Subject: Remote-controlled toy robot for next season

Hello,

We sell toys through North American shops and want a programmable, remote-controlled toy robot in human form, for children from about eight. It should roll, turn on the spot and shuffle its legs as if walking. It should raise each arm, shoot soft darts from one and pick up small things with the other hand. It also talks, plays music and repeats a list of moves that the child has keyed in. A remote with at least 24 keys comes with it, and must still steer the robot when it drives away from the child.

It may be 450 mm tall, 400 mm wide and 1.7 kg without the remote. We want an hour of play per charge and at least 0.2 m/s on a hard floor. An arm should rise from hanging to level within two seconds, and stay there. With both arms raised the robot must stand on a 5° slope. The hand should lift 30 g, and take things 30 mm across. The launcher needs at least five darts per load and one shot a second. Our darts have soft 6 mm stems and weigh 1 g.

Children will twist and force the arms, and that must not strip anything. The toy must pass ASTM F963. Batteries may only be reached with a tool, and no screw may come loose from its door. Our wall adapter gives 5 V and 1 A through a 5.5 x 2.1 mm barrel plug.

We plan 50,000 a year at a factory cost of 20 dollars, packed. We are a moulded-toy maker with hand-assembly lines. Our toolroom can handle only a few moulds with side actions, and nobody on the line can adjust or hand-fit parts.

Please send us a proposal.

Regards,
Product management

---

**What the brief loads**

I size at the 1.7 kg limit, which is 16.7 N.

- **Arm level:** I allow 220 g at 100 mm from the shoulder, plus 30 g at 210 mm. That is 0.22 + 0.06 = 0.28 N m.
- **Forced arm:** 20 N at the fingertips gives 20 x 0.21 = 4.2 N m.
- **Driving up 5°, with 0.1 rolling drag:** 16.7 x (0.087 + 0.1) = 3.1 N.
- **Standing on one foot, 55 mm off centre:** 16.7 x 0.055 = 0.92 N m sideways at the hip.

**Rolling that looks like walking**

| Choice | Options | Decision |
|---|---|---|
| Legs | Powered walking; rigid legs on wheels; wheeled feet under free-swinging legs | True walking must also hold 0.92 N m sideways at each hip, four times the 0.23 N m of a small gearbox. Rigid legs cannot shuffle. Free legs need only the two foot motors. |
| Shoulder drive | Motor in line with the shoulder; worm gearbox with the motor across | In line, motor and spur gears take about 47 mm, but only 32 mm lies free between neck and clutch. That would widen the robot from 360 to 390 mm, close to the limit, and a raised arm might sink. The worm gearbox takes 25 mm. |
| Darts | Six springs cocked by hand; one striker and a turning drum | Hand cocking asks six actions per load. The drum cocks, fires and indexes with one motor. |
| Grip | Motor closes the hand; spring closes it | A motor could squeeze up to its clutch's limit. A spring sets the grip. |
| Elbows, neck, waist | Motors; friction joints set by hand | No target needs motors here, and each would add a gearbox to the cost. |

Each leg is a parallelogram of two bars, 115 mm long and 14 mm apart, so the sole stays flat. A rocker in the pelvis sends one leg back as the other goes forward. The swing is ±10°, stopped by a post at the ankle, so a foot travels 2 x 115 x sin 10° = 40 mm. Pulsing the foot drives in turn makes the shuffle.

The bars are 10 x 8 mm H sections. If the two bars of a leg share the sideways moment, each takes 460 N mm on about 43 mm³, or 11 MPa. Their eyes are reamed to 0.05 mm of play. Four eyes over 14 mm leave 4 x 0.05 / 14, or 0.8° of pitch.

The robot is 400 mm tall. The shoulder axis is at 296 mm, so the hanging claw ends about 90 mm above the floor.

**One gearbox, four jobs**

Shoulders, launcher and claw share a gearbox: a worm on a 30-tooth wheel, then spur stages of 3, 3 and 2.2, or 594:1. The feet use the same 130-size motor through 59.4:1. The motor gives 0.82 mN m at 9,500 rpm and 0.5 A. Its bridge limits it to 1 A, about 1.7 mN m.

| Axis | Needs | Has |
|---|---|---|
| Shoulder | 0.28 N m | 0.23 rated; about 0.4 before the clutch skips |
| Drum | 8.8 N x 21 mm x 0.7 for slope and friction = 0.13 N m | 0.23 rated |
| Claw | 12 N x 2 mm = 0.024 N m | 0.23 rated |
| Each foot | 1.55 N x 15.3 mm = 0.024 N m | 0.03 rated; 0.06 at 1 A |

The worm figures assume 47 % efficiency. At 30 % the shoulder would still have 0.30 N m at the current limit. The worm's lead angle is 5.5°, so its friction holds a raised arm without a brake only above a coefficient of tan 5.5° x cos 25° = 0.09. Greased acetal may fall below that; if the arm sinks, the worm needs a smaller lead angle.

**A child on the end of the arm**

Without a release, 4.2 N m would put 4,200 / 8.8 = 477 N on the output gear's teeth. A sprung clutch with two tabs in a 12-notch cup skips at about 0.4 N m, or 45 N on the teeth. Friction may spread this from 0.34 to 0.51 N m. The lower end still carries the loaded arm. At the upper end the teeth bear 57 MPa, close to acetal's yield of about 65 MPa.

At either end of the shoulder's travel the clutch cannot help. There 4.2 N m puts about 4,200 / 12 = 350 N on the hub's lug and the trunk's rib, and twists the blade on which the hub carries the arm.

- **Lug and blade:** 4 mm of acetal would bear 101 MPa in the lug and 82 MPa of shear in the blade, too much for it. Both are 6 mm thick, which leaves 1,750 / 39 = 45 MPa and 4,200 / 106 = 40 MPa. The hub is PA6-GF30, which bears about 100 MPa, or 60 MPa in shear, even when moist.
- **Trunk:** the rib spans 8 mm between web and wall, so it bends with 350 x 8 / 8 = 350 N mm. At 1.6 mm thick it would bear 126 MPa; at 4 mm it bears 350 / 17.3 = 20 MPa. ABS yields at about 40 MPa.
- **Shoulder shells:** their 2 mm walls alone would be crushed at the blade's edges. Two ribs in each shell bear on the blade, about 10 mm apart. That puts 4,200 / 10.4 = 400 N on at least 17 mm² of ABS, or 24 MPa.

**Six shots without reloading**

Six ramps lift a striker 7 mm and drop it as each bore passes. The spring has 1.1 N/mm and 1 mm of preload, so it stores 0.5 x 1.1 x (8² - 1²) = 35 mJ. No dart can carry more than that. Each seat grips only the last 2.5 mm of the stem, and the hammer travels further than that.

**A hand that gives way**

A crank and pushrod press down a spool, which rocks three fingers open. A spring shuts them with 6 N, rising to 12 N when open. At the tips that is at least 2 x 10.8 / 64 = 0.34 N per finger. With pad friction of 0.5, three fingers hold 0.5 N, against 0.29 N for 30 g.

**What goes through the moulds**

At 50,000 a year, moulding serves the cost aim. Shells split along flat planes, with draft, walls of 1.5 to 2 mm and bosses along the pull. Only five pieces need slides: worm, hub, hose collar, visor and spool.

| Pieces | Material | Process |
|---|---|---|
| Shells, gearbox halves, drum, wheels, fingers | ABS | Injection moulding; some pieces painted |
| Visor, lenses, muzzle ring, chest button | PC | Injection moulding |
| Leg bars, rocker, hip cheeks, shoulder hubs | PA6-GF30 | Injection moulding; bar eyes reamed |
| Gears, worms, clutches, drum hub, striker, claw drive, toe rollers | Acetal | Injection moulding |
| Tyres, finger pads, hose collars | TPE | Injection moulding |
| Hip pins, axles, finger pins | Steel C10C | Cold heading, zinc-plated |
| Two springs | Stainless steel 304 | Coiling |
| Key mat | Silicone | Compression moulding over carbon pills |
| Boards | FR4 | Reflow soldering |

Bought parts include the motors, cell, switches, speaker, connectors, standard steel pins, screws, lamps and adapter. Gears turn on steel pins, and axles and hubs in moulded holes, all greased.

**Power and leads past moving joints**

An 18500 lithium cell of 1,500 mAh sits in the back. Two foot motors and the electronics take about 1.1 A, which leaves 0.4 A on average for arms and sound during an hour. All six motors at their limits draw 6 A, and the cell may give 5 x 1.5 = 7.5 A.

Gearbox, clutch and hub fill the shoulder axis, so the forearm leads run outside in hoses. Crimped ferrules keep a pull on a hose off the leads. Foot leads go through the waist, with a connector each in the pelvis. Infrared receivers behind the eyes and in the back of the head cover both directions.

**Closing it without hand-fitting**

1. Fill and close the four worm gearboxes.
2. Close each foot's drive over the ends of its two leg bars, then close shin, foot and thigh.
3. Close the forearms over their mechanisms and the upper arms. Screw in the drum through the muzzle.
4. Close the shoulder shells round arms and hubs.
5. Lay head, arms and boards into the trunk, plug in the leads and close it.
6. Join legs and trunk in the pelvis, then test every move.

The cell comes out through a screwed cover without opening the trunk. Washers keep the screws in both battery doors.

**Check against the brief**

- **Height and width:** met, 400 mm against 450 mm, and about 360 mm over the hoses against 400 mm.
- **Mass:** estimated at 1.5 kg; to be weighed.
- **Speed:** met by calculation, π x 30.6 mm x 160 rpm = 0.26 m/s against 0.2 m/s; to be tested with the cell run down.
- **Rolling, turning, shuffling:** provided by separate foot drives; the shuffle is to be tested.
- **One hour:** to be tested on a real play pattern.
- **Arm up in two seconds:** met by calculation, as a quarter turn at 9,500 / 594 = 16 rpm takes about 1 s. Holding it there is to be tested.
- **5° slope, arms raised:** estimated to tip at about 10°; to be tested, also for rolling away, as the foot drives have no brake. If it rolls, they need one.
- **Hand:** opens about 40 mm for things of 30 mm, met. The 30 g lift is to be tested.
- **Darts:** six per load against five, met; 6 x 16 / 60 = 1.6 shots a second against one, met by calculation.
- **Sound and stored moves:** hardware provided; the controller's program and the recordings are still to be made.
- **Remote:** met with 27 keys against 24; rear reception is to be tested.
- **Forced arms:** missed with the fingers held shut. The clutch guards the shoulder's gears, and the ends of its travel are met by calculation; both are to be tested, and so is the elbow stop.
- **ASTM F963:** to be tested, darts included.
- **Battery doors:** both need a screwdriver, met. The washers' hold on the screws is to be tested.
- **Adapter plug:** met, with a 5.5 x 2.1 mm socket and a charger for 5 V and 1 A.
- **Volume and side actions:** suited to 50,000 a year, with five moulds with slides. Please confirm that your toolroom can handle five.
- **No hand-fitting:** pegs, sockets and stops place the parts; to be shown in a trial build.
- **20 dollars:** not costed; parts, moulding, assembly and packing must be priced before release. One motor type, one worm gearbox design, hand-set joints and no ball bearings serve it.

Weak spots:

- If a child holds the fingers shut while the claw opens, the crank can push with 200 N or more before its clutch skips. Pushrod and spool are not sized for that, so this need is missed. The pushrod must get a spring, preloaded above 12 N, that takes up the crank's whole 4 mm stroke when the fingers are held. Still to be worked out are a seat that keeps the preload within the 15 mm between the rod's step and the spool, and a guide for the rod, which the crank presses 15 mm off its line.
- The trunk's 4 mm stop ribs stand on a 2 mm wall and may leave sink marks beside the arms. If the first mouldings show them, the ribs must be cored and their stress worked out again.
- The glass fibres in the shoulder hubs may wear the clutch's acetal tabs as it skips. At its lower end of 0.34 N m the clutch has only 0.06 N m to lose before a loaded arm sinks. This is to be tested by forcing the arms many times.
- The upper arm may not bear a child's full twist at the elbow stop. This is to be tested. If it breaks, it must be made thicker where it broke, and tested again.
- Moves are timed, so they drift as the cell runs down. The controller must correct the times by the cell's voltage, for which it has no input yet.

The model that follows does not have the pushrod's spring yet. It must come before the release for toolmaking, and so must the tests with the fingers held and with the arms forced against the stops of shoulder and elbow.

design.py (build123d, millimetres) builds the pieces and their assembly, and ends with product, the parts list, where each made piece names the folder of its shop programs. Its other words: bodies: what moves as one, the first standing still; joins: how the copies of a body hold; joints: a tree, each at 0 in the pose drawn; stops: copies that meet at the end of a range; loops: pins that close a linkage; couples: gears, screws, belts and cables; followers: pushed along until they touch; rolls: how it runs on the floor; springs: their two ends; cables: drawn only; order: each copy with the way it comes from, and how far; show: about six seconds of the product at work; along: threaded on before the wire is fixed; beside: lies by the product; yearly: how many are made in a year; spec: the ratings, loads, sizes and flows of such a product; drives: what moves each axis; tools: tool points with their payload. Part 1 of 4:

FILE: design.py
"""Shells are drawn about their parting plane: x across, y up, z along the mould's pull.
Side +1 is the front half of head, trunk and arms, and the +X half of a leg."""
from bisect import bisect
from collections import namedtuple
from functools import cache
from itertools import accumulate
from math import acos, asin, atan2, cos, degrees, dist, hypot, pi, radians, sin, sqrt, tan

from build123d import *


SUB = Mode.SUBTRACT
FRONT, BACK = 1, -1
WALL, RIB, DRAFT = 2.0, 1.2, 0.7
SLOPE = tan(radians(DRAFT))
PLAY = 0.2  # between moulded pieces


def both(half):
    """A whole outline from its +x half, which runs upward."""
    return [*half, *((-p[0], *p[1:]) for p in reversed(half) if p[0])]


def rect(x0, x1, y0, y1, r=0):
    return [(x0, y0, r), (x1, y0, r), (x1, y1, r), (x0, y1, r)]


# ---------------------------------------------------------------- skeleton
WAIST_Y, NECK_Y, EAR_Y, SHOULDER_Y = 216, 301, 349, 296
ELBOW_X, ELBOW_Y, SPLAY = 113, -38, 5  # from the shoulder axis
ARM_POSE, LAUNCHER_POSE = 14, 8
LEG_X, THIGH_X = 55, 51  # parting planes of shin and foot, and of the thigh
HIP_Y, ANKLE_Y, LINK_X = 172, 57, 14  # the leg's link stands LINK_X behind its stay
NECK_SWING, WAIST_SWING, ELBOW_SWING, HIP_SWING, VISOR_SWING = 30, 15, 30, 10, 75
RUN = 120

# ---------------------------------------------------------------- sculpted forms
# Rows are (y, x0, x1, depth on side +1, depth on side -1); n says how full the section is toward x0 and x1
Form = namedtuple("Form", "rows n crest shut", defaults=(0.5, (True, True)))


def centred(*rows):
    return tuple((y, -half, half, front, back) for y, half, front, back in rows)


def twin(*rows):
    return tuple((*row, row[-1]) for row in rows)


HEAD = Form(centred((NECK_Y + 0.1, 15, 15, 15), (305, 15.6, 21, 17), (310, 17.4, 29, 20), (318, 23.5, 36, 25), (329, 29, 37, 32), (340, 31, 37, 36), (350, 31.5, 37, 37),
                    (362, 29, 35, 35), (374, 23, 28, 28), (383, 15, 18, 18), (388, 5, 6, 6)), (2.2, 2.2))
VISOR = Form(centred((326, 33, 42, 42), (338, 35, 45, 45), (350, 35.5, 45, 45), (360, 34.5, 43, 43), (370, 31.5, 39, 39), (381, 26, 31, 31),
                     (391, 18, 21, 21), (397, 10, 11, 11), (400, 3, 3, 3)), (2.2, 2.2), shut=(False, True))
CHEST = Form(centred((WAIST_Y + 0.1, 34, 29, 27), (224, 39, 32, 30), (233, 45, 35, 33), (245, 54, 39, 37), (260, 60, 43, 41), (280, 62, 45, 43),
                     (297, 60, 42, 42), (306, 56, 35, 39), (314, 50, 26, 36), (322, 41, 14, 31), (328, 29, 5, 22)), (2.8, 2.8))
PELVIS = Form(centred((156, 9, 9, 9), (159, 22, 23, 21), (166, 32, 32, 30), (176, 35, 36, 34), (190, 35, 38, 35), (197, 36.5, 39, 36), (202, 41, 39, 36), (208, 41, 38, 35),
                      (213, 39, 35, 33), (WAIST_Y - 0.1, 35, 31, 29)), (2.8, 2.8))
SHOULDER = Form(twin((-44, 70, 79, 7), (-39, 67, 89, 19), (-28, 66, 99, 30), (-15, 66, 108, 37), (0, 66, 114, 40), (14, 66, 118, 40), (27, 67, 118, 37),
                     (38, 71, 114, 29), (46, 79, 106, 18), (50, 88, 98, 6)), (2.8, 2.1), 0.45)
THIGH = Form(((117, -27, 27, 28, 30), (130, -26, 30, 26, 31), (150, -22, 33, 22, 30), (172, -18, 34, 18, 27), (188, -13, 31, 15, 22), (196, -7, 26, 11, 15),
              (199, 1, 18, 5, 6)), (2.6, 2.6), shut=(False, True))
SHIN = Form(twin((43, -10, 39, 30), (50, -16, 44, 35), (59, -19, 46, 37), (70, -21, 44, 35), (82, -25, 40, 30), (95, -28, 35, 27), (106, -28, 31, 26),
                 (113, -23, 25, 21), (121, -21, 23, 18.5)), (2.4, 2.6), shut=(False, False))
KNEE = Form(twin((100, -27, 29, 23), (104, -35, 35, 28), (110, -34, 35, 28), (114, -26, 28, 24)), (2.3, 2.6))
FOOT = Form(twin((3, -69, 61, 38), (7, -75, 64, 42), (14, -78, 66, 43), (26, -72, 66, 43), (38, -55, 64, 42), (47, -36, 60, 40), (51, -24, 56, 37)), (2.9, 3.2))

# ---------------------------------------------------------------- screws and swivels
SCREW_D, PILOT, THROUGH, BOSS, TUBE, WELL, SEAT = 2.6, 2.1, 2.8, 5.5, 8.2, 5.4, 2.0
SMALL_D, SMALL_PILOT, SMALL_THROUGH, SMALL_BOSS = 2.2, 1.7, 2.4, 4.6
Screw = namedtuple("Screw", "x y level gap spigot", defaults=(0, 0, 0))  # where two halves meet, what they clamp between them, and how deep they enter it
SOCKET_DEEP, TONGUE, TONGUE_HIGH, LEAD_IN = 1.2, (3, 1.5), 2, 0.4
PEG_HOLE, PEG_SLOT = 2.56, 3.2  # a slot is as wide as a hole, and so long
KEEPER_D, KEEPER_THICK, KEEPER_ROOM = 2, 0.4, 1.1  # the washer that keeps a door's screw is KEEPER_D wider than it
STUB_BORE, STUB_R, FLANGE_R, RING_R, RING_CORD, RING_DEPTH = 6, 8.5, 12, 8, 1.5, 8.5
KEY_R, KEY_HALF = RING_R + 0.8 * RING_CORD, 1

# ---------------------------------------------------------------- gears
FINE, COARSE, PINION_Z, WHEEL_Z, OUTPUT_Z, SHIFT, BACKLASH, PRESSURE = 0.5, 0.8, 10, 30, 22, 0.25, 0.12, 25
FINE_GAP, COARSE_GAP = FINE * (PINION_Z + WHEEL_Z) / 2, COARSE * (PINION_Z + OUTPUT_Z) / 2
WHEEL_FACE, LAST_FACE, GEAR_HEIGHT, LAST_HEIGHT, OUTPUT_FACE, GEAR_BORE = 2.5, 3.3, 6.2, 8.4, 4.5, 2.1
LEVELS = (0, 3.4, 6.3, 10.1)  # undersides of the three compound gears and of the output gear
WORM_R, WORM_LENGTH, WORM_LEAD = 2.6, 8.5, pi * FINE
MOTOR_D, MOTOR_FLATS, MOTOR_LENGTH, MOTOR_NOSE, MOTOR_TAIL, MOTOR_SHAFT = 20.1, 15.1, 25, 6.15, 10, 10  # 130 size
MOTOR_TAIL_HIGH, MOTOR_OVERALL = 2.3, 38  # 130 size
RELIEF_WIDE, RELIEF_DEEP = MOTOR_TAIL + 1, 2  # the notch in the rib behind a motor

# worm gearbox: the output on z, the motor along x
BOX = [(-23, -25, 3), (20, -25, 4), (32.6, -7, 5), (32.6, 2.6, 5), (17.5, 11.6, 5), (-18, 11.6, 3), (-23, 6.6, 3)]
BOX_X, BOX_Y, BOX_Z, BOX_WALL = (-23, 32.6), (-25, 11.6), (-7.9, 17), 1.5
SHAFT_1 = (COARSE_GAP * cos(radians(12.4)), -COARSE_GAP * sin(radians(12.4)))
SHAFT_2 = (SHAFT_1[0] + FINE_GAP, SHAFT_1[1])
MOTOR_AT = (4, SHAFT_1[1] - WORM_R - FINE * (WHEEL_Z / 2 - SHIFT), WHEEL_FACE / 2)
WORM_START, SHAFT_FOOT, SHAFT_LENGTH, PIN_TOLERANCE = 7, -5.4, 22, 0.5  # ISO 2338 pins may be that much longer or shorter
BOX_SCREWS = [Screw(x, y, -MOTOR_AT[2] - SOCKET_DEEP) for x, y in ((-16, 4), (20.9, -15.2))]
JOURNAL, SQUARE, CLUTCH_Z, CLUTCH_FACE = 8, 5.5, 17.4, 4.6
LOOP_R, LOOP_WIDE, LOOP_WALL, LOOP_SPAN, LOOP_SLIT, SLIT_SPAN = 8.3, 4.6, 1.4, 138, 1, 120  # the clutch's springs
CUP_R, CUP_BORE, CUP_Z, NOTCHES, NOTCH_R = 13, 11.2, (17.3, 22.2, 23.8), 12, 1.5
HUB_R, HUB_END, BLADE, BLADE_THICK, BLADE_END, BLADE_HOLE = 7, 36.6, 12, 6, 54, 48
SWITCH_AT, SWITCH_PEGS, LOBE, LOBE_END = (18, -12), ((-2.4, 2, 2.3), (-2.4, -1.6, 1.5)), 1.8, 21.6
SHOULDER_RANGE, STOP_LUG, STOP_R, STOP_RIB = (-10, 90), (26.3, 32.8), 14, 4  # from hanging

# wheel drive in the foot: x back, y up, z across
AXLE_D, AXLE_LENGTH, HUB_D, TYRE_D, WHEEL_WIDTH, WHEEL_IN = 3, 41, 24, 30, 8, 14
TYRE_BORE, WHEEL_WINDOW = 23.2, 23  # a tyre is stretched onto its wheel
AXLE_COLLAR, PINION_AT, PINION_FACE, DRIVE_PIN, FOOT_PIN = (4.6, 1.2), 1.9, 4, 20, 16
ROLLER_D, EYE_WIDE, POST_D, MOTOR_LUG = 16, 8, 6.5, 3
DRIVEN, ROLLER, DRIVE_ZERO, CHAMBER, PLATE = (41, TYRE_D / 2), (-59, ROLLER_D / 2), -7.4, 7.9, 2
DRIVE_SHAFTS = [(DRIVEN[0] - COARSE_GAP * cos(radians(18)) - k * FINE_GAP, DRIVEN[1] + COARSE_GAP * sin(radians(18))) for k in (2, 1, 0)]
DRIVE_MOTOR = (DRIVE_SHAFTS[0][0] - FINE_GAP, DRIVE_SHAFTS[0][1], DRIVE_ZERO - 2)
GEAR_ROOM = [(-14, 4.3, 2), (52.3, 4.3, 2), (52.3, 20, 5), (41, 31, 5), (-14, 31, 2)]
CHASSIS = [(-64.5, 4.3, 2), (52.3, 4.3, 2), (52.3, 20, 5), (41, 31, 5), (21, 31), (20, 63, 5), (-6, 63, 5), (-1, 44), (-1, 31), (-14, 31, 2), (-14, 22), (-64.5, 13, 4)]
STOP_POST = (LINK_X / 2, 46)  # between the tails of link and stay
DRIVE_SCREWS = [(-40, 11), STOP_POST]
SOLE_HALF, SOLE_Y, SOLE_HOOKS = 25, (2.7, 4.2), (-20, 18)
SOLE = [(-67.5, -10.5, 2), (-54, -SOLE_HALF, 4), (56, -SOLE_HALF, 6), (56, SOLE_HALF, 6), (-54, SOLE_HALF, 4), (-67.5, 10.5, 2)]

# ---------------------------------------------------------------- legs
BAR_WIDE, BAR_FLANGE, BAR_WEB, LINK_THICK, TAIL_WIDE, TAIL = 10, 2, 2.4, 4, 9, 12.5
PIVOT_D, HIP_EYE, EYE_PLAY = 3, 5.5, 0.05  # the eyes of the bars are reamed
ROCKER_Y, ROCKER_THICK, BALL_D, ROCKER_ARM = 186, 4, 4.4, [(5, 6.5), (25, 4.8), (45, 2.9), (LEG_X - 1, 1.5)]
CHEEK_X, CHEEK_THICK, TRUNNION, HIP_SHANK, HIP_GRIP, HIP_HEAD = 9, 2.4, 9.6, 4.5, 11, (8, 1.6)
FOOT_SCREWS = [Screw(-22, 33, CHAMBER + PLATE / 2, PLATE), Screw(52, 31, CHAMBER + PLATE / 2, PLATE), Screw(-52, 22, 6)]
SPIGOT = (EYE_WIDE - LINK_THICK) // 2
SHIN_SCREWS = [Screw(LINK_X, 79, 0, LINK_THICK, SPIGOT), Screw(LINK_X, 106, 0, LINK_THICK, SPIGOT), Screw(-13, 88, 2)]
THIGH_SCREWS = [*(Screw(LINK_X, y, LEG_X - THIGH_X, LINK_THICK, SPIGOT) for y in (128, 145)), Screw(-13, 134)]
FOOT_TONGUES, SHIN_TONGUES, THIGH_TONGUES = ((0, 24), (181, 150, -8, 14)), ((8, 82), (-22, 22, 158, 205)), ((7, 160), (-40, 40, 140, 212))  # a centre, and the ways from it
TOE_CAP = [(-95, 9), (-44, 9, 3), (-46, 28.5), (-52, 33), (-52, 62), (-95, 62)]
INSTEP = [(-51.4, 62), (-51.4, 33.4), (-45.4, 29, 1), (-24, 38, 2), (-30.5, 46), (-30.5, 62)]
INSTEP_PEGS, TOE_GROOVES = [(-44, 35), (-33, 38.5)], ((13, 16, 37), (22, 16, 35), (30, 16, 30))  # a groove's z, and its ends
FOOT_TONGUE, FOOT_WING = [(-30.2, 47.5), (-26, 48.5), (-25.5, 63, 0.8), (-28.5, 63, 1.5)], [(-30, 46.4), (-25, 41), (-22.4, 49), (-22.4, 57, 1), (-26, 57, 2), (-30, 51)]
FOOT_WING_ROOM = [(-28, 42), (-24.4, 42), (-24.4, 54, 0.6), (-26.2, 54, 0.6), (-28, 51)]
FOOT_RIM = [(-45.5, 24.5), (-22, 35), (0, 37.5, 1), (0, 40.5, 1), (-23.4, 37.8), (-45.5, 28.4)]
HIP_TRIM, HIP_TRIM_PEGS = [(-18, 144, 3), (-12, 139, 3), (15, 139, 3), (22, 144, 3), (20, 189, 3), (-3, 189, 3), (-11, 183, 3)], [(6, 152), (8, 182)]
THIGH_STEP, THIGH_FLAT, ANKLE_DISC = 153, 12.5, (LINK_X, 60, 28, 41)

# ---------------------------------------------------------------- pelvis and trunk
BELT = both([(0, 173, 1), (10, 180, 12), (20, 189, 2), (20, 198), (34, 199.5), (46, 204), (46, 209.5), (34, 207), (13, 205.6), (9, 195.5, 8), (0, 191, 5)])
BADGE = both([(0, 192.5, 5), (8, 196.5, 8), (12, 207, 3), (9, 212.5, 3)])
APRON = both([(13, 160, 3), (23, 174, 20), (25, 199)])
BELT_PEGS, BELT_FOOT, PELVIS_SCREWS = [(-14, 192), (14, 192)], 10, [Screw(-29, 201, 6), Screw(29, 201, 6), Screw(0, 167, 8)]
BUTTON_Y, BUTTON_D, BEZEL_D, BUTTON_SEAT, BUTTON_TRAVEL, CHEST_BOARD_Z = 266, 20, 26, 39.5, 0.3, 29.4
NECKLINE = both([(0, 301.5, 14), (15, 304.6, 25), (27.3, 315.4, 25), (32, 325.5), (33.5, 345)])
NECK_WELL = [(15.9, 300.7), (19.7, 307.7), (23.8, 310.6), (30.6, 317.6), (34.8, 327), (36, 326.4), (31.6, 316.9), (24.6, 309.6), (20.7, 307.25), (16.3, 299), (15, 299)]
PANEL_EDGE = [(7, 240, 1), (10, 250), (18, 257, 14), (18.5, 275, 14), (15, 284), (31, 296, 40), (44, 312, 1), (38, 319)]
CHEST_PANEL = both([*PANEL_EDGE[:-1], (40, 318), (40, 333), (33.4, 333), (32.8, 325.1), (27.9, 314.4, 8), (15.6, 303.5, 25), (0, 299.7, 15)])
YOKE, YOKE_PEGS = both([(28, 309, 25), (40, 318, 6), (40, 335)]), [(-17, 314), (17, 314)]  # its back
BREASTPLATE, BREAST_LIFT = [(11, 221, 2), (18, 229), (34, 234, 30), (50, 246, 30), (60, 264), (60, 300), (50, 314)], 3
WAIST, WAIST_PEGS = both([(50, 216.8), (70, 256), (56.1, 256), *((x + 0.35, y - 0.35, *r) for x, y, *r in BREASTPLATE[3::-1])]), [(-17.5, 222), (17.5, 222)]  # its back
PANEL_PEGS, DIMPLES = [(-24, 301), (24, 301), (0, 246)], [(42.5, 297, 5), (38.5, 292, 4), (34.7, 288, 3)]
SOCKET_X, SOCKET_R, BOX_OUT = 65, 35.5, 29.2
TORSO_SCREWS = [Screw(s * x, y, level) for s in (-1, 1) for x, y, level in ((25, 224.5, 4), (45, 251, 8), (46, 315.5, 0))]
HOSE_D, HOSE_BEND, HOSE_AT, HOSE_LEAN, COLLAR_D = 4.5, 15, (44.4, 232), -35, 7
SLEEVE_D, SLEEVE_Z, FERRULE_D, FERRULE_WALL, HOSE_END = 6.2, (-4, -8.5), 10, 0.5, -12.5  # the jacket ends well past its ferrule
PACK, PACK_Z = both([(36, 228, 5), (36, 268, 20), (22, 304, 8)]), -48
CELL_Y, CELL_D, CELL_LENGTH, BAY_Z = 242, 18.4, 52, -29  # an 18500 cell
COVER_SCREWS, COVER_THICK = [(-31.5, CELL_Y), (31.5, CELL_Y)], 1.6
CELL_PLUG, TROUGH_HALF, FOOT_PLUG, FOOT_PLUG_AT = (26, 11, 9), 24, (16, 6.4, 5.5), (15, 195)  # in-line connectors
PORT_Y, PORT_Z, PORT_WALL, SWITCH_X, JACK_X, SPEAKER_Y, SPEAKER_D = 261.5, -45, 1.6, -10, 10, 279.5, 20
SWITCH_BODY, SWITCH_TAGS, STRAP_SCREWS, STRAP_THICK = (12.7, 6.7, 6.4), 3.5, (-9.2, 9.2), 1.6  # SS12D10
STRAP_Z = PORT_Z + PORT_WALL + SWITCH_BODY[2]
MAIN_BOARD, MAIN_AT = both([(37, -19), (37, 19), (20, 19), (19, 20), (19, 38.5)]), (0, 247.5, 14)
MAIN_HOLES = [*((x, y) for x in (-33, 33) for y in (-15, 15)), (0, 35)]
CHEST_BOARD, CHEST_HOLES, CHEST_SOCKET, BOARD_THICK, SOCKET_HIGH = (42, 20), [(-17, 0), (17, 0)], (7, 5.5), 1.6, 1.6
PH_PITCH, EH_PITCH, VH_PITCH, SWITCH_PITCH = 2, 2.5, 3.96, 4.7  # of the JST sockets, and of the main switch's tags
SOCKETS = {"left shoulder": (-23, 14.5), "chest": (-10, 35), "head": (10, 35), "right shoulder": (23, 14.5), "left forearm": (-32.5, 4), "right forearm": (32.5, 4),
           "speaker": (-22, -14.5), "cell": (-9, -13), "power": (4.5, -14.5), "left foot": (15.5, -14.5), "right foot": (24, -14.5)}  # JST PH; VH for the cell, EH for power, ZH for head and speaker

# ---------------------------------------------------------------- head
EYES = both([(9, 331.5, 3), (21, 340, 10), (23.5, 351, 5), (23, 357, 1), (11, 354, 3), (6, 348, 2)])
EYE_LENS, LENS_FOOT = both([(10, 324, 3), (22.5, 336, 10), (30, 345), (30, 359), (6, 362, 3)]), 13
EYE_PEGS, HEAD_SCREWS = [(0, 327.5), (-7, 357.5), (7, 357.5)], [Screw(-19, 324, 2), Screw(19, 324, 2), Screw(0, 376, 4)]
CREST, BROW, CHIN = both([(8, 357, 2), (11, 372, 10), (8, 395)]), both([(4.5, 349, 2), (8, 363, 4), (5.5, 374, 2)]), both([(6, 310, 2), (11.5, 315, 2), (6, 330, 1)])
CHIN_PAD, CHIN_Z, CHIN_HOLE = both([(6, 311.5, 1), (4.5, 328, 1)]), 40, both([(0, 313.6, 0.6), (2.3, 317.2, 0.6)])
JAW = [(9, 319.5, 1), (13, 317, 2), (21, 324, 8), (26.5, 335, 1), (22.5, 336, 1), (11, 327.5, 3), (8, 327, 1)]
VISOR_EDGE = both([(45, 315), (45, 341), (32, 341), (24, 342, 2), (14, 330, 6)])
VISOR_WALL, VISOR_BAND, EAR_D, EAR_X, EAR_CAP_D, EAR_STEM = 1.6, 13.5, 26, (33.8, 36, 41, 43.5), 19, 6
EAR_KEY_HALF, EAR_KEY_R = 1.1, 5.4
EYE_BOARD, EYE_BOARD_Y, EYE_GUIDE = both([(8, -32), (18, -21), (18, 17), (9, 17), (9, 27)]), 332, 12  # it lies level, its -y end at the face
REAR_WINDOW, REAR_LENS, REAR_PEGS = rect(-10, 10, 335.5, 347, 4), rect(-12.5, 12.5, 334, 353, 3), [(-6, 350), (6, 350)]

# ---------------------------------------------------------------- arms
CAP, CAP_PEGS = [(82, 3, 8), (93, -3, 12), (106, 4, 14), (112, 26, 30), (120, 44), (120, 60), (76, 60), (78, 36, 20)], [(93, 12), (94, 32)]
SHOULDER_SCREWS = [Screw(BOX_OUT + BLADE_HOLE, 0, 0, BLADE_THICK), Screw(83, -22, 0, BLADE_THICK), Screw(95, -6, 0, BLADE_THICK), Screw(74.5, 26, 6)]
SHOULDER_TONGUES = ((90, 12), (15, 75, 135, 250))
TANG, TANG_PEGS = [(77, -28, 4), (104, -21), (106, 0), (92, 0, 3), (77, -19, 3)], [(93, -20), (102.5, -3.5)]  # of the upper arm
UPPER_ARM = [(16.5, 0.4), (13, 21), (4, 39)]
BARREL = [(18, -0.4), (24, -4), (30, -13), (34.5, -29), (36, -47), (34.8, -69), (30.5, -88)]
KNOB_Y, KNOB_D, KNOB_X = -49, 19, 40.5
LAUNCHER_CUFF, CLAW_CUFF = (28.5, -112), (28, -99)
RIDGE = [(-39, 7, 38.5), (-53, 7.5, 43), (-68, 4, 46), (-72, 6, 45), (-99, 4.5, 36), (-106, 4, 27)]  # y, half width, height
RIDGE_STEP, RIDGE_PLINTH, STUD = (rect(-7, 7, -42, -27, 1), 37.4), both([(8, -86, 2), (11.5, -60, 20), (11, -24, 2)]), (12.5, -53, 31.8)
FOREARM_BAND, FOREARM_CLIP = rect(-40, 40, -12.5, -8), both([(2.5, -15, 1), (3.8, -6, 1)])
CLAW_PANEL, CLAW_BAR = both([(21, -75, 7), (20, -27, 6)]), both([(24, -20, 2), (20, -11, 2)])
LAUNCHER_SCREWS = [Screw(-19, -21), Screw(19, -21), Screw(-20, -83), Screw(-23, -63)]
CLAW_SCREWS = [Screw(-19.5, -20), Screw(19.5, -20), Screw(-19, -81), Screw(19, -81)]
LAUNCHER_BOX_Y, DRUM_Y, BORES, BORE_R, BARREL_D, MUZZLE_Y, MUZZLE_R = -42, -104, 6, 11.5, 9, (-125, -126.4, -135), 25
DART_D, DART_GRIP, DART_SEAT, HAMMER, HAMMER_Y = 6, 2.5, -100.3, 3, -103.5  # the darts have soft stems and weigh 1 g
DRIVE_HEX, DRUM_REST = 7, 35  # the drum rests so far past a shot, the hammer clear of all six seats
STRIKER_X, STRIKER_LIFT, RAMP_R, RAMP_ARC, GUIDES, COLLAR_Y = 21, 7, (19, 23), 46, (-70, -94), -90
SPRING_D, SPRING_WIRE, SPRING_COILS, SPRING_FREE = 7.2, 0.7, 7, 19.3
CRANK_Y, CLAW_BOX_Z, CRANK_R, CRANK_PIN, YOKE_Z, ROD_WIDE, ROD_THICK = -50, 10.1, 2, 4, -15.4, 8, 3
STEP_Y = (-76, -85)  # where the pushrod crosses to the forearm's axis
DISC_Y, DISC_Z, DISC_D = -45, 43, 11
WRIST_Y, KNUCKLE_R, TAIL_R, TAIL_KNOB, FINGER_THICK, FINGERS, FINGER_TURN = -106, 17, 6.2, 2, 9, 3, -30
KNUCKLE_DOME = (7, 3.6)  # its radius, and how far its centre lies beside the finger's
TAIL_THICK, FINGER_PIN, SPOOL_HALF, CLAW_SEAT = 5, 16, 3.7, -10.6
CLAW_FITTED = CRANK_R - SPOOL_HALF - CLAW_SEAT
CLAW_SPRING_D, CLAW_WIRE, CLAW_COILS, CLAW_FREE = 8.5, 0.7, 3, 13
WRIST_D, WRIST_DISC = 51.4, (9.6, 11.1)  # the flange in the cuff
FINGER_SWING = 2 * degrees(atan2(CRANK_R, KNUCKLE_R - TAIL_R))
WRIST_HUB, HEEL, HEEL_SWING = 11.4, (3, 6.8), FINGER_SWING + 1.5  # a finger that is pried open stops with its heel on the wrist
FINGER = [(5.5, 4, 3.5), (14, -22), (17, -24.5, 1.5), (17, -30.5, 1.5), (13, -33), (-5, -64, 3), (-13.3, -62, 3), (-12.5, -54), (1.2, -28), (-5.5, -5)]
FINGER_FLUTE = [(4.6, -35, 0.6), (6.2, -36, 0.6), (-6.4, -57.5, 0.6), (-8, -56.5, 0.6)]
FINGER_PEGS, PAD_PEGS = [(4.2, -14), (8.5, -28)], [(2.2, -40), (-4.6, -52)]

# ---------------------------------------------------------------- remote control and adapter
REMOTE = both([(33, -48, 3), (38, -55, 3), (64, -55, 5), (75, -43, 5), (66, 6, 20), (69, 34, 5), (58, 55, 5), (37, 55, 3), (33, 52, 3)])
FACEPLATE = both([(53.5, -37.5, 3), (59, -28, 3), (49, 44, 5)])
REMOTE_AT, REMOTE_TURN, REMOTE_SEAM, REMOTE_HIGH, REMOTE_WALL = (3, -146), -4, 9, 20, 1.6
REMOTE_BOARD, REMOTE_BOARD_Z, KEY_TOP = both([(53, -41), (53, 20), (47, 41)]), 14.2, 22.5
REMOTE_SCREWS, REMOTE_HOLES = [(s * x, y) for s in (-1, 1) for x, y in ((61, -44), (58, 40))], [(s * x, y) for s in (-1, 1) for x, y in ((47.5, -9), (14.5, 36))]
REMOTE_DIMPLES, REMOTE_EYE = [(54.5, 41, 2.6), (56, 45.5, 1.4)], (0, 34.5, 3.4)
AAA_BAY, AAA_Y, AAA_Z, AAA_PITCH = (50, 22.6), -18, 7, 11  # IEC R03 cells
LID_SCREW, LID_INSERT = (2, 6), (3, 4)  # M2
CELL_PADS_X, LAMP_PADS_Y, LAMP_Y, KEY_TRAVEL, PILL = 38, 36, 44.2, 0.8, (3.5, 0.5)
ADAPTER_AT, ADAPTER, PLUG_AT = (-104, -137), (57, 37, 26), (-144, -38)

# ---------------------------------------------------------------- shapes that all mouldings share
def polar(r, angle, about=(0, 0)):
    return about[0] + r * cos(radians(angle)), about[1] + r * sin(radians(angle))


def flipped(points):
    return [(-p[0], *p[1:]) for p in reversed(points)]


def contour(points, grow=0, z=0):
    """A closed wire through corners (x, y) or (x, y, radius), moved outward by grow."""
    if sum(a[0] * b[1] - b[0] * a[1] for a, b in zip(points, points[1:] + points[:1])) < 0:
        points = points[::-1]
    spots, corners = [Vector(p[0], p[1], z) for p in points], []
    for k, here in enumerate(spots):
        a, b = (here - spots[k - 1]).normalized(), (spots[(k + 1) % len(spots)] - here).normalized()
        turn = atan2(a.cross(b).Z, a.dot(b))
        at = here + Vector(a.Y + b.Y, -a.X - b.X) * (grow / (1 + a.dot(b)))
        if len(points[k]) > 2 and points[k][2]:
            r = max(points[k][2] + (grow if turn > 0 else -grow), 0.2)
            run = r * tan(abs(turn) / 2)
            corners.append((at - a * run, at + (b - a).normalized() * (hypot(r, run) - r), at + b * run))
        else:
            corners.append((at,))
    edges = []
    for this, following in zip(corners, corners[1:] + corners[:1]):
        if len(this) == 3:
            edges.append(Edge.make_three_point_arc(*this))
        edges.append(Edge.make_line(this[-1], following[0]))
    return Wire(edges)


def stack(points, *levels):
    """A solid through one outline at several (z, grow)."""
    return Solid.make_loft([contour(points, grow, z) for z, grow in levels], ruled=True)


def prism(points, z0, z1, grow=0, draft=DRAFT):
    """An outline that narrows from z0 to z1; a negative draft widens it."""
    return stack(points, (z0, grow), (z1, grow - abs(z1 - z0) * tan(radians(draft))))


def pin(x, y, d, z0, z1, draft=DRAFT):
    """A round post of diameter d at z0, which narrows toward z1; a negative draft widens it."""
    at, high = Plane((x, y, z0), x_dir=(0.6, 0.8, 0), z_dir=(0, 0, z1 - z0)), abs(z1 - z0)
    return Solid.make_cone(d / 2, d / 2 - high * tan(radians(draft)), high, at) if draft else Solid.make_cylinder(d / 2, high, at)


def block(x0, x1, y0, y1, z0, z1):
    return Solid.make_box(abs(x1 - x0), abs(y1 - y0), abs(z1 - z0), Plane((min(x0, x1), min(y0, y1), min(z0, z1))))


def rib(x0, x1, y0, y1, side, tip=0.1):
    """A rib from its free edge to the wall on that side."""
    return prism(rect(min(x0, x1), max(x0, x1), min(y0, y1), max(y0, y1)), side * tip, side * 60, draft=-DRAFT)


def turned(profile, side=0, axis=Axis.Y):
    """A body about an axis in the parting plane, or its half on one side. A list among the points is a smooth run."""
    runs = [[Vector(*q) for q in p] if isinstance(p, list) else [Vector(*p)] for p in profile]
    edges = []
    for this, following in zip(runs, runs[1:] + runs[:1]):
        if len(this) > 1:
            edges.append(Edge.make_three_point_arc(*this) if len(this) == 3 else Edge.make_spline(this))
        if (this[-1] - following[0]).length > 1e-6:
            edges.append(Edge.make_line(this[-1], following[0]))
    face = Face(Wire(edges))
    way = 1 if axis.direction.cross(face.center() - axis.position).Z > 0 else -1
    return Solid.revolve(face, 180 * side * way if side else 360, axis)


def about_z(profile):
    """A body about z from points (radius, z)."""
    return turned(profile).rotate(Axis.X, 90)


def even(rows, count):
    """Rows at even steps, on curves that pass through the given ones and never overshoot them."""
    steps = [hypot(b[0] - a[0], max(abs(v - u) for u, v in zip(a[1:], b[1:]))) for a, b in zip(rows, rows[1:])]
    rates = [[(v - u) / h for u, v in zip(a, b)] for a, b, h in zip(rows, rows[1:], steps)]
    slopes = [rates[0], *([2 * p * q / (p + q) if p * q > 0 else 0 for p, q in zip(a, b)] for a, b in zip(rates, rates[1:])), rates[-1]]
    run, out = [0, *accumulate(steps)], []
    for i in range(count):
        s = i * run[-1] / (count - 1)
        k = min(bisect(run, s), len(steps)) - 1
        h, t = steps[k], (s - run[k]) / steps[k]
        out.append([(1 + 2 * t) * (1 - t) ** 2 * a + t * (1 - t) ** 2 * h * p + t * t * (3 - 2 * t) * b + t * t * (t - 1) * h * q
                    for a, b, p, q in zip(rows[k], rows[k + 1], slopes[k], slopes[k + 1])])
    return out


def section(form, y, x0, x1, depth, side, lean, tilt):
    """Points of half the outline of a form at height y. It leans in from the parting plane, and tilts for the draft of the ends."""
    crest, fine = x0 + form.crest * (x1 - x0), []
    for k in range(201):
        turn = pi / 2 * (1 - cos(k * pi / 200))
        edge, n = (x0, form.n[0]) if k < 100 else (x1, form.n[1])
        rise = abs(sin(turn)) ** (2 / n) if 0 < k < 200 else 0
        reach = (edge - crest) * (1 - min(lean * depth / abs(edge - crest), 0.5) * rise)
        fine.append((crest + reach * abs(cos(turn)) ** (2 / n), y + tilt * depth * rise, side * depth * rise))
    run = [0, *accumulate(dist(a, b) for a, b in zip(fine, fine[1:]))]
    spots = [(bisect(run, s := run[-1] * k / 24) - 1, s) for k in range(1, 24)]
    return [fine[0], *(tuple(u + (v - u) * (s - run[i]) / (run[i + 1] - run[i]) for u, v in zip(fine[i], fine[i + 1])) for i, s in spots), fine[-1]]


@cache
def body(form, side, wall=0.0):
    """One half of a sculpted form; with a wall, the room inside it, and with a negative one, the form grown by so much."""
    fine = even([(y, x0, x1, front if side > 0 else back) for y, x0, x1, front, back in form.rows], 601)
    for _ in range(2):
        fine = [[sum(column) / len(column) for column in zip(*fine[k - w:k + w + 1])] for k in range(601) for w in [min(k, 600 - k, 16)]]
    stations, low, high = [list(row) for row in fine[::20]], fine[0][0], fine[-1][0]
    if wall:
        way = 1 if wall > 0 else -1
        fine += [[fine[end][0] + out * k / 10, *fine[end][1:]] for end, out in ((0, -1), (-1, 1)) if not form.shut[end] for k in range(1, 70)]
        start, stop = (low + wall if form.shut[0] else low - wall / 2), (high - wall if form.shut[1] else high + wall / 2)
        for row in stations:
            row[0] = start + (row[0] - low) * (stop - start) / (high - low)
            near = [(r, sqrt(max(wall ** 2 - (r[0] - row[0]) ** 2, 0))) for r in fine if abs(r[0] - row[0]) < abs(wall) + 1e-6]
            for i, out in ((1, -way), (2, way), (3, way)):
                row[i] = out * min(out * r[i] - gap for r, gap in near)
    grid = []
    for k, row in enumerate(stations):
        a, b = stations[max(k - 1, 0)], stations[min(k + 1, len(stations) - 1)]
        steep = min(hypot(1, max(abs(b[1] - a[1]), abs(b[2] - a[2])) / (b[0] - a[0])), 4)
        grid.append(section(form, *row, side, tan(radians(1.5)) * steep, SLOPE * (low + high - 2 * row[0]) / (high - low)))
    skin = Face.make_surface_from_array_of_points(grid, tol=0.06, min_deg=3)
    rims, ends = skin.edges().sort_by(lambda e: abs(e.center().Z))[:2], skin.edges().sort_by(lambda e: abs(e.center().Z))[2:]
    chords = [Edge.make_line(e @ 0, e @ 1) for e in ends]
    return Solid(Shell([skin, Face(Wire([rims[0], chords[0], rims[1], chords[1]])), *(Face(Wire(pair)) for pair in zip(ends, chords))])).fix()


def height(solid, x, y):
    """How far a half body stands from the parting plane at a spot."""
    return max(abs(point.Z) for point, _ in solid.find_intersection_points(Axis((x, y, 0), (0, 0, 1))))


def raised(form, side, points, lift, foot=3, grow=0):
    """A field of a form that stands out by lift."""
    return body(form, side, -lift) & prism(points, side * foot, side * 60, grow)


def panel(form, side, points, under, over, foot=3, grow=0):
    """A plate that follows a form, between two heights above its face."""
    return raised(form, side, points, over, foot, grow) - body(form, side, -under)


def rim(form, side, points, wide, lift, foot):
    """A bead round a trim."""
    return raised(form, side, points, lift, foot, wide) - prism(points, side * (foot - 1), side * 61, 0.05, -0.5)


def hollow(room, *inside):
    """A shell's room, less the ribs and bosses that stand in it."""
    return room.cut(*inside)


def posts(screws, side):
    """Bosses on side +1; on side -1 the tubes that take the screws' heads, and socket the bosses or enter a leg link."""
    if side > 0:
        return [pin(s.x, s.y, BOSS, s.level + s.gap / 2, 60, -DRAFT) for s in screws]
    return [*(pin(s.x, s.y, TUBE, s.level - s.gap / 2 - s.spigot + (0 if s.gap else SOCKET_DEEP), -60, -DRAFT) for s in screws),
            *(pin(s.x, s.y, BOSS, s.level - s.gap / 2, s.level - s.gap / 2 - s.spigot - 1, -DRAFT) for s in screws if s.spigot)]


def tongues(room, centre, angles):
    """Ribs inside the rim of a half on side +1, and their tapered tips, which reach into the other half and keep the seam flush."""
    (long, thick), ribs, tips = TONGUE, [], []
    for angle in angles:
        ray = Vector(*polar(1, angle))
        at, normal = max(room.find_intersection_points(Axis((*centre, 0.3), ray)), key=lambda hit: hit[0].dot(ray))
        place = Pos(at.X, at.Y) * Rot(0, 0, degrees(atan2(-normal.Y, -normal.X)))
        ribs.append(place * prism(rect(-1, long, -thick / 2, thick / 2), 0, 60, draft=-0.5))
        tips.append(place * prism(rect(0.1, long - 0.1, 0.05 - thick / 2, thick / 2 - 0.05), 0, -TONGUE_HIGH, draft=5))
    return ribs, tips


def lead_in(x, y, d, z, way):
    """The chamfer at the mouth of a hole that goes in from z."""
    return pin(x, y, d + 2 * LEAD_IN + 0.2, z - way * 0.1, z + way * (LEAD_IN + 0.1), 45)


def proud(solids, side):
    """What stands beyond the parting plane."""
    return [s & block(-200, 200, -200, 500, 0, -side * 60) for s in solids if (s.bounding_box().min.Z < -0.01 if side > 0 else s.bounding_box().max.Z > 0.01)]


def pilot(room, x, y, z, d=PILOT):
    """The hole of a boss that ends at z, cored as deep as its pin may go."""
    way = 1 if room.center().Z > 0 else -1
    return pin(x, y, d + 0.05, z - way, z + way * min(height(room, x, y) - way * z - 1, 10 * d), 0.6)


def screw_holes(screws, side, room):
    if side > 0:
        return [pilot(room, s.x, s.y, s.level + s.gap / 2) for s in screws]
    ends = [(s, s.level - s.gap / 2) for s in screws]
    return [*(pin(s.x, s.y, WELL, z - s.spigot - SEAT, -70, -DRAFT) for s, z in ends), *(pin(s.x, s.y, THROUGH, z + 1, z - s.spigot - SEAT - 1, 0) for s, z in ends),
            *(pin(s.x, s.y, BOSS + PLAY, z, z + 2, -DRAFT) for s, z in ends if not s.gap)]


def pegs(form, side, spots, lift, into=4):
    """Pegs under a trim."""
    under = body(form, side, -lift)
    return [pin(x, y, 2.5, side * (height(under, x, y) - lift - into), side * 60, 0) & under for x, y in spots]


def peg_holes(spots, side, foot=8):
    return [pin(x, y, PEG_HOLE, side * foot, side * 60, 0) for x, y in spots]


def peg_slot(at, side, turn=0):
    """Holds a peg across its length only; it lies along x, unless turned."""
    with BuildPart() as slot:
        with BuildSketch():
            with Locations(at):
                SlotOverall(PEG_SLOT, PEG_HOLE, rotation=turn)
        extrude(amount=side * 60)
    return slot.part


def stub(side, swing):
    """Half of a swivel's flanged stub, which hangs from y = 0. The notch in its flange sets the swing."""
    ring, notch = (-RING_DEPTH + 0.9, -RING_DEPTH - 0.9), swing + degrees(asin(KEY_HALF / KEY_R))
    half = turned([(STUB_BORE, 1.5), (FLANGE_R, 1.2), (FLANGE_R, 0.05), (STUB_R, 0), (STUB_R, -2.4), (FLANGE_R, -2.55), (FLANGE_R, -4.4), (STUB_R, -4.55), (STUB_R, ring[0]),
                   (RING_R, ring[0]), (RING_R, ring[1]), (STUB_R, ring[1]), (STUB_R, -10.2), (STUB_R - 0.4, -10.6), (STUB_BORE, -10.7)], side)
    gap = Solid.revolve(Face(contour(rect(STUB_R + 0.1, 14, -5, -2))), 2 * notch, Axis.Y).rotate(Axis.Y, -side * 90 - notch)
    return half - gap


def stub_bore(y):
    return Solid.make_cylinder(STUB_BORE + 0.1, 18, Plane((0, y + 5, 0), x_dir=(0.6, 0, -0.8), z_dir=(0, -1, 0)))


def socket_ribs(y, side, half=15):
    """The web that grips a stub's friction ring, and the key that stops it."""
    return [rib(-half, half, y - RING_DEPTH + 1.1, y - RING_DEPTH - 1.1, side, -0.5), rib(-KEY_HALF, KEY_HALF, y - 1, y - RING_DEPTH, side, KEY_R + 0.05)]


def socket_bore(y):
    r = STUB_R + 0.15
    return turned([(0, y + 1), (r, y + 1), (r, y - 6), (KEY_R, y - 6), (KEY_R, y - 11), (0, y - 11)]).rotate(Axis.Y, 45)


def cradle(x0, x1, y0, y1, side, depth, ribs):
    """Ribs, notched to take a gearbox whose end lies at that depth."""
    seat = prism(rect(x0, x1, y0, y1), side * (depth + 0.05), -side, 0.05, -0.5)
    return [r - seat for r in ribs]


def relieved(ribs, x, y, side):
    """A cradle's ribs, notched for the motor's rear boss and shaft, which stand out of the gearbox."""
    notch = Pos(x, y) * prism(sized(RELIEF_WIDE, RELIEF_WIDE), side * (RELIEF_DEEP - BOX_X[0]), 0, draft=-DRAFT)
    return [r - notch for r in ribs]


# ---------------------------------------------------------------- standard and bought parts
def tapping_screw(d, length):
    with BuildPart() as screw:
        add(about_z([(0, -length), (0.1 * d, -length), (d / 2, -length + 0.8 * d), (d / 2, 0), (0.95 * d, 0), (0.95 * d, 0.48 * d), (0.63 * d, 0.83 * d), (0, 0.83 * d)]))
        with Locations((0, 0, 0.83 * d)):
            Box(d, 0.22 * d, 0.8 * d, mode=SUB)
            Box(0.22 * d, d, 0.8 * d, mode=SUB)
    return screw.part


def dowel(d, length):
    with BuildPart() as shaft:
        Cylinder(d / 2, length, align=(Align.CENTER, Align.CENTER, Align.MIN))
        chamfer(shaft.edges().filter_by(GeomType.CIRCLE), d / 10)
    return shaft.part


def keeper(d):
    """Pushed onto a screw behind its door, so that the screw stays in the door."""
    with BuildPart() as washer:
        add(pin(0, 0, d + KEEPER_D, 0, KEEPER_THICK, 0) - pin(0, 0, d - 0.08, -1, 1, 0))
    return washer.part


def connector(long, wide, high):
    """A keyed and latched wire-to-wire plug in its socket, along x; drawn as one piece"""
    with BuildPart() as pair:
        Box(long, wide, high)
        add(block(-0.3, 0.3, -wide, wide, -high, high) - block(-1, 1, 0.6 - wide / 2, wide / 2 - 0.6, 0.6 - high / 2, high / 2 - 0.6), mode=SUB)
    return pair.part


def o_ring(bore, cord):
    with BuildPart() as ring:
        Torus((bore + cord) / 2, cord / 2)
    return ring.part


def make_motor():
    """The can of a 130-size motor; its terminals stand on the +y flat."""
    with BuildPart() as can:
        with BuildSketch():
            Circle(MOTOR_D / 2)
            Rectangle(MOTOR_D + 1, MOTOR_FLATS, mode=Mode.INTERSECT)
        extrude(amount=-MOTOR_LENGTH)
        add([pin(0, 0, MOTOR_NOSE, 0, 1.7, 0), pin(0, 0, MOTOR_TAIL, -MOTOR_LENGTH, -MOTOR_LENGTH - MOTOR_TAIL_HIGH, 0), block(-4.25, 4.25, 7, MOTOR_FLATS / 2 + 1.4, -24.5, -20.5)])
        add(pin(0, 0, 2.06, 2, MOTOR_SHAFT - MOTOR_OVERALL, 0), mode=SUB)
    return can.part


def make_motor_shaft():
    with BuildPart() as shaft:
        add(pin(0, 0, 2, MOTOR_SHAFT - MOTOR_OVERALL, MOTOR_SHAFT, 0))
    return shaft.part


def make_switch_base():
    with BuildPart() as base:
        add([block(-4.2, 2.5, -4, 4, 0, 5), *(pin(*peg, 0, -1.5, 0) for peg in SWITCH_PEGS)])
    return base.part


def make_switch_leaf():
    with BuildPart() as leaf:
        with BuildSketch(Plane.XY.offset(1.2)):
            x, y = CUP_R + 0.3 - SWITCH_AT[0], -SWITCH_AT[1]
            Polygon((x + 1.4, 4.05), (x + 1.7, 4.05), (x + 1.7, y + 2), (x + 1.4, y + 2), (x, y), (x + 1.4, y - 2), align=None)
        extrude(amount=3)
    return leaf.part


def make_lamp():
    with BuildPart() as lamp:
        add([about_z([(0, 0), (2.9, 0), (2.9, 1), (2.5, 1), [(2.5, 6.1), polar(2.5, 45, (0, 6.1)), (0, 8.6)]]), block(-1.5, 1.5, -0.25, 0.25, 0, -4)])
    return lamp.part


# ---------------------------------------------------------------- gears
def teeth(module, count, shift):
    """The face of an involute gear with full-round roots, and a tooth on +x."""
    pitch, angle = module * count / 2, radians(PRESSURE)
    base, tip, foot, root = pitch * cos(angle), *(pitch + module * (shift + k) for k in (0.95, -0.95, -1.3))
    involute = lambda r: tan(a := acos(min(base / r, 1))) - a
    half = (pi * module / 2 + 2 * shift * module * tan(angle) - BACKLASH * (0.3 if shift > 0 else 0.7)) / (2 * pitch) + involute(pitch)
    flank = [(r, degrees(half - involute(r))) for r in (foot + (tip - foot) * k / 4 for k in range(5))]
    edges = []
    for k in range(count):
        up, down, following = ([Vector(*polar(r, 360 * n / count + way * a)) for r, a in flank] for n, way in ((k, -1), (k, 1), (k + 1, -1)))
        edges += [Edge.make_spline(up), Edge.make_line(up[-1], down[-1]), Edge.make_spline(down[::-1]), Edge.make_three_point_arc(down[0], polar(root, 360 * (k + 0.5) / count), following[0])]
    return Face(Wire(edges))


def meshed(turn, count, at, other_count, other_at):
    """How a gear stands so that it meshes with one that stands at turn."""
    line = degrees(atan2(other_at[1] - at[1], other_at[0] - at[0]))
    return line + 180 - (180 - count * (line - turn)) / other_count


def press_bore(d, deep):
    """For a knurled shaft, with a lead-in."""
    return about_z([(0, -1), (d / 2 + 0.25, -1), (d / 2 + 0.25, 0), (0.495 * d, 0.3), (0.495 * d, deep), (0, deep)])

def compound_gear(module, face, high):
    with BuildPart() as gear:
        extrude(teeth(FINE, WHEEL_Z, -SHIFT), face, (0, 0, 1))
        extrude(Pos(0, 0, face) * teeth(module, PINION_Z, SHIFT), high - face, (0, 0, 1))
        add(pin(0, 0, GEAR_BORE, -1, high + 1, 0), mode=SUB)
    return gear.part


def make_fine_gear():
    return compound_gear(FINE, WHEEL_FACE, GEAR_HEIGHT)


def make_last_gear():
    return compound_gear(COARSE, LAST_FACE, LAST_HEIGHT)


def make_pinion():
    """Pressed on until the motor's shaft meets the end of its bore."""
    deep = MOTOR_SHAFT - PINION_AT
    with BuildPart() as pinion:
        extrude(teeth(FINE, PINION_Z, SHIFT), PINION_FACE, (0, 0, 1))
        add(pin(0, 0, 3.9, PINION_FACE, deep + 1, 0.55))
        add(press_bore(2, deep), mode=SUB)
    return pinion.part


def make_output_gear():
    top, end = BOX_Z[1] + 0.2 - LEVELS[3], CUP_Z[1] - 0.2 - LEVELS[3]
    with BuildPart() as gear:
        extrude(teeth(COARSE, OUTPUT_Z, -SHIFT), OUTPUT_FACE, (0, 0, 1))
        add([pin(0, 0, JOURNAL, 1, top, 0), stack(rect(-SQUARE / 2, SQUARE / 2, -SQUARE / 2, SQUARE / 2, 0.6), (top, 0), (end - 0.4, 0), (end, -0.4))])
        add([pin(0, 0, GEAR_BORE, -1, SHAFT_FOOT + SHAFT_LENGTH + PIN_TOLERANCE + PLAY - LEVELS[3], 0), pin(0, 0, 1.5, 0, end + 1, 0)], mode=SUB)
    return gear.part


def make_axle_gear():
    with BuildPart() as gear:
        extrude(teeth(COARSE, OUTPUT_Z, -SHIFT), OUTPUT_FACE, (0, 0, 1))
        add(press_bore(AXLE_D, OUTPUT_FACE + 1), mode=SUB)
    return gear.part


def make_worm():
    """One start, right hand; the middle of its groove crosses +x at z = 0. The motor's shaft stops at the end of its bore."""
    tip, root = WORM_R + 0.9 * FINE, WORM_R - 1.1 * FINE
    wide = lambda r: WORM_LEAD / 4 - 0.01 + (r - WORM_R) * tan(radians(PRESSURE))
    groove = Face(Wire.make_polygon([(r, 0, way * wide(r)) for r, way in ((root, -1), (tip + 0.1, -1), (tip + 0.1, 1), (root, 1))]))
    turn = Solid.sweep(groove, Wire([Edge.make_helix(WORM_LEAD, WORM_LEAD, WORM_R)]), is_frenet=True)
    with BuildPart() as worm:
        add(pin(0, 0, 2 * tip, 0, WORM_LENGTH, 0))
        for k in range(-1, 6):
            add(Pos(0, 0, k * WORM_LEAD) * turn, mode=SUB)
        add(press_bore(2, MOTOR_AT[0] + MOTOR_SHAFT - WORM_START), mode=SUB)
    return worm.part


def opposite_arcs(r, middle, span):
    return [Edge.make_circle(r, start_angle=at - span / 2, end_angle=at + span / 2) for at in (middle, middle + 180)]


def make_clutch():
    """Two sprung loops on a hub that is pressed on the output gear's square. Their tabs bear in the notches of a cup, and skip at about 0.4 N m; the teeth then carry 45 MPa."""
    loops, inside = opposite_arcs(LOOP_R, 0, LOOP_SPAN), LOOP_R - LOOP_WIDE / 2
    with BuildPart() as clutch:
        with BuildSketch() as outline:
            for loop in loops:
                SlotArc(loop, LOOP_WIDE)
            with PolarLocations(CUP_BORE - 0.96, 2):
                Circle(NOTCH_R - 0.05)
            fillet(outline.vertices().filter_by(lambda corner: NOTCH_R / 2 < abs(corner.Y) < NOTCH_R), 0.5)
            Circle(inside - LOOP_SLIT)
            Rectangle(2 * LOOP_R, LOOP_R)
            for loop in loops:
                SlotArc(loop, LOOP_WIDE - 2 * LOOP_WALL, mode=SUB)
            for slit in opposite_arcs(inside - LOOP_SLIT / 2, 90, SLIT_SPAN):
                SlotArc(slit, LOOP_SLIT, mode=SUB)
            with PolarLocations(inside - LOOP_SLIT, 2):  # holes core out the necks
                Circle(0.75, mode=SUB)
            RectangleRounded(SQUARE - 0.05, SQUARE - 0.05, 0.5, mode=SUB)
        extrude(amount=CLUTCH_FACE)
    return clutch.part


def cup_room():
    """The serrated inside of a clutch cup."""
    return pin(0, 0, 2 * CUP_BORE, CUP_Z[1], CUP_Z[0] - 1, -DRAFT).fuse(*(pin(*polar(CUP_BORE - 1.05, 360 * k / NOTCHES), 2 * NOTCH_R, CUP_Z[1], CUP_Z[0] - 1, -DRAFT) for k in range(NOTCHES)),
                                                                         lead_in(0, 0, 2 * CUP_BORE + 0.1, CUP_Z[0], 1))


def lobe(angle):
    """Works a home switch."""
    return pin(*polar(CUP_R + LOBE - 2, angle), 4, CUP_Z[0], LOBE_END)


def hub_room():
    return (cup_room() + pin(0, 0, 2 * HUB_R - 8, HUB_END - 4, CUP_Z[0], -DRAFT)).rotate(Axis.Y, 90)


def make_hub():
    """Carries an arm on its blade; its axis is x. Lobes on its cup work the switch with the arm hanging and raised, on either side; its lug meets a rib of the trunk at each end."""
    with BuildPart() as hub:
        add(turned([(CUP_Z[0], 0), (CUP_Z[0], CUP_R), (CUP_Z[2] - 0.3, CUP_R), (CUP_Z[2], HUB_R), (HUB_END - 0.3, HUB_R), (HUB_END, 0)], axis=Axis.X))
        add([Solid.make_cylinder(2, 4.5, Plane((CUP_Z[0] + 0.5, *polar(CUP_R + LOBE - 2, 90 + k * SHOULDER_RANGE[1])), z_dir=(1, 0, 0))) for k in (-1, 0, 1)])
        add(stack(rect(*STOP_LUG, -STOP_R, 1 - HUB_R), (-BLADE_THICK / 2, -0.03), (0, 0), (BLADE_THICK / 2, -0.03)))
        add(stack([(HUB_END - 1, -BLADE / 2), (BLADE_END, -BLADE / 2, 1.5), (BLADE_END, BLADE / 2, 1.5), (HUB_END - 1, BLADE / 2)], (-BLADE_THICK / 2, 0), (BLADE_THICK / 2, 0)))
        add([hub_room(), pin(BLADE_HOLE, 0, THROUGH, -4, 4, 0)], mode=SUB)
    return hub.part


def make_crank():
    end = CUP_Z[2] + ROD_THICK + 0.3
    with BuildPart() as crank:
        add([pin(0, 0, 2 * CUP_R, CUP_Z[0], CUP_Z[2]), lobe(180)])
        add([pin(CRANK_R, 0, CRANK_PIN, CUP_Z[2] - 1, end - LEAD_IN, 0), pin(CRANK_R, 0, CRANK_PIN, end - LEAD_IN, end, 45)])
        add(cup_room(), mode=SUB)
    return crank.part


def hexagon(across):
    return [polar(across / sqrt(3), 60 * k) for k in range(6)]


def drum_hub_room(grow=0):
    step = LAUNCHER_BOX_Y - GUIDES[0] - PLAY
    return about_z([(0, CUP_Z[0]), (7.6 + grow, CUP_Z[0]), (7.5 + grow, step - 1.8 + grow), (5 + grow, step - 1.8 + grow), (4.9 + grow, step + 3.2 + grow), (1.7 + grow, step + 3.2 + grow), (1.55 + grow, 45 + grow), (0, 45 + grow)])


def make_drum_hub():
    """Turns the dart drum by its hexagon. Its shoulder takes the striker spring's thrust; its six lobes work the switch once between each two shots."""
    step, end = LAUNCHER_BOX_Y - GUIDES[0] - PLAY, LAUNCHER_BOX_Y - DRUM_Y - SEAT
    with BuildPart() as hub:
        add([pin(0, 0, 2 * CUP_R, CUP_Z[0], CUP_Z[2]), *(lobe(360 * k / BORES - DRUM_REST) for k in range(BORES))])
        add([pin(0, 0, 19, CUP_Z[2], step), pin(0, 0, 2 * HUB_R, step, step + 5)])
        add(stack(hexagon(DRIVE_HEX), (step + 5, (end - step - 5) * tan(radians(0.5))), (end - LEAD_IN, 0), (end, -LEAD_IN)).rotate(Axis.Z, 30))
        add([cup_room(), drum_hub_room(), pin(0, 0, PILOT + 0.05, end + 1, end - 13, 0.6)], mode=SUB)
    return hub.part


# ---------------------------------------------------------------- worm gearbox, 594:1, for shoulders, launcher and claw
def motor_seats():
    """Half-round seats for the motor's two bosses."""
    x, y, z = MOTOR_AT
    return [Solid.make_cylinder(d / 2 + 0.05, 4, Plane((start, y, z), z_dir=(1, 0, 0))) for d, start in ((MOTOR_NOSE, x - 1), (MOTOR_TAIL, BOX_X[0] - 1))]


def box_skin(side, wall=0.0):
    """The lid (+1) or the case, from the motor's axis."""
    skin = prism(BOX, MOTOR_AT[2] - side * bool(wall), BOX_Z[side > 0] - side * wall, -wall)
    return skin.split(Plane((SHAFT_2[0] + 3, 0, BOX_Z[1]), z_dir=(0.6, 0, 0.8)).offset(-wall), Keep.BOTTOM) if side > 0 else skin


def box_half(side):
    """The outside, and the room less the motor's bulkhead."""
    return box_skin(side), box_skin(side, BOX_WALL) - prism([(MOTOR_AT[0] + x, y) for x, y in ((0.25, -26), (1.55, -26), (1.55, -8.4), (0.25, -8.9))], MOTOR_AT[2], BOX_Z[side > 0], draft=-0.5)


def make_gear_case():
    floor, (outside, room) = BOX_Z[0] + BOX_WALL, box_half(-1)
    shafts = [(SHAFT_1, LEVELS[0], 4.6), (SHAFT_2, LEVELS[1], 3.9), ((0, 0), LEVELS[3], 4.4)]
    with BuildPart() as case:
        add(outside)
        add(room, mode=SUB)
        add([pin(*at, d, top - 0.1, floor - 0.5, -0.6) for at, top, d in shafts])
        add([*(pin(s.x, s.y, BOSS, -s.level, floor - 0.5, -DRAFT) for s in BOX_SCREWS), pin(*polar(1.6, -35, BOX_SCREWS[1]), BOSS, MOTOR_AT[2], floor - 0.5, -DRAFT)])
        add([*(pin(*at, 1.97, SHAFT_FOOT, 12, 0) for at, _, _ in shafts), *(pin(*at, 2.02, SHAFT_FOOT + 4.5, 12, -0.6) for at, _, _ in shafts),
             *(pin(s.x, s.y, PILOT + 0.05, 3, floor, 0.6) for s in BOX_SCREWS), *motor_seats()], mode=SUB)
    return case.part
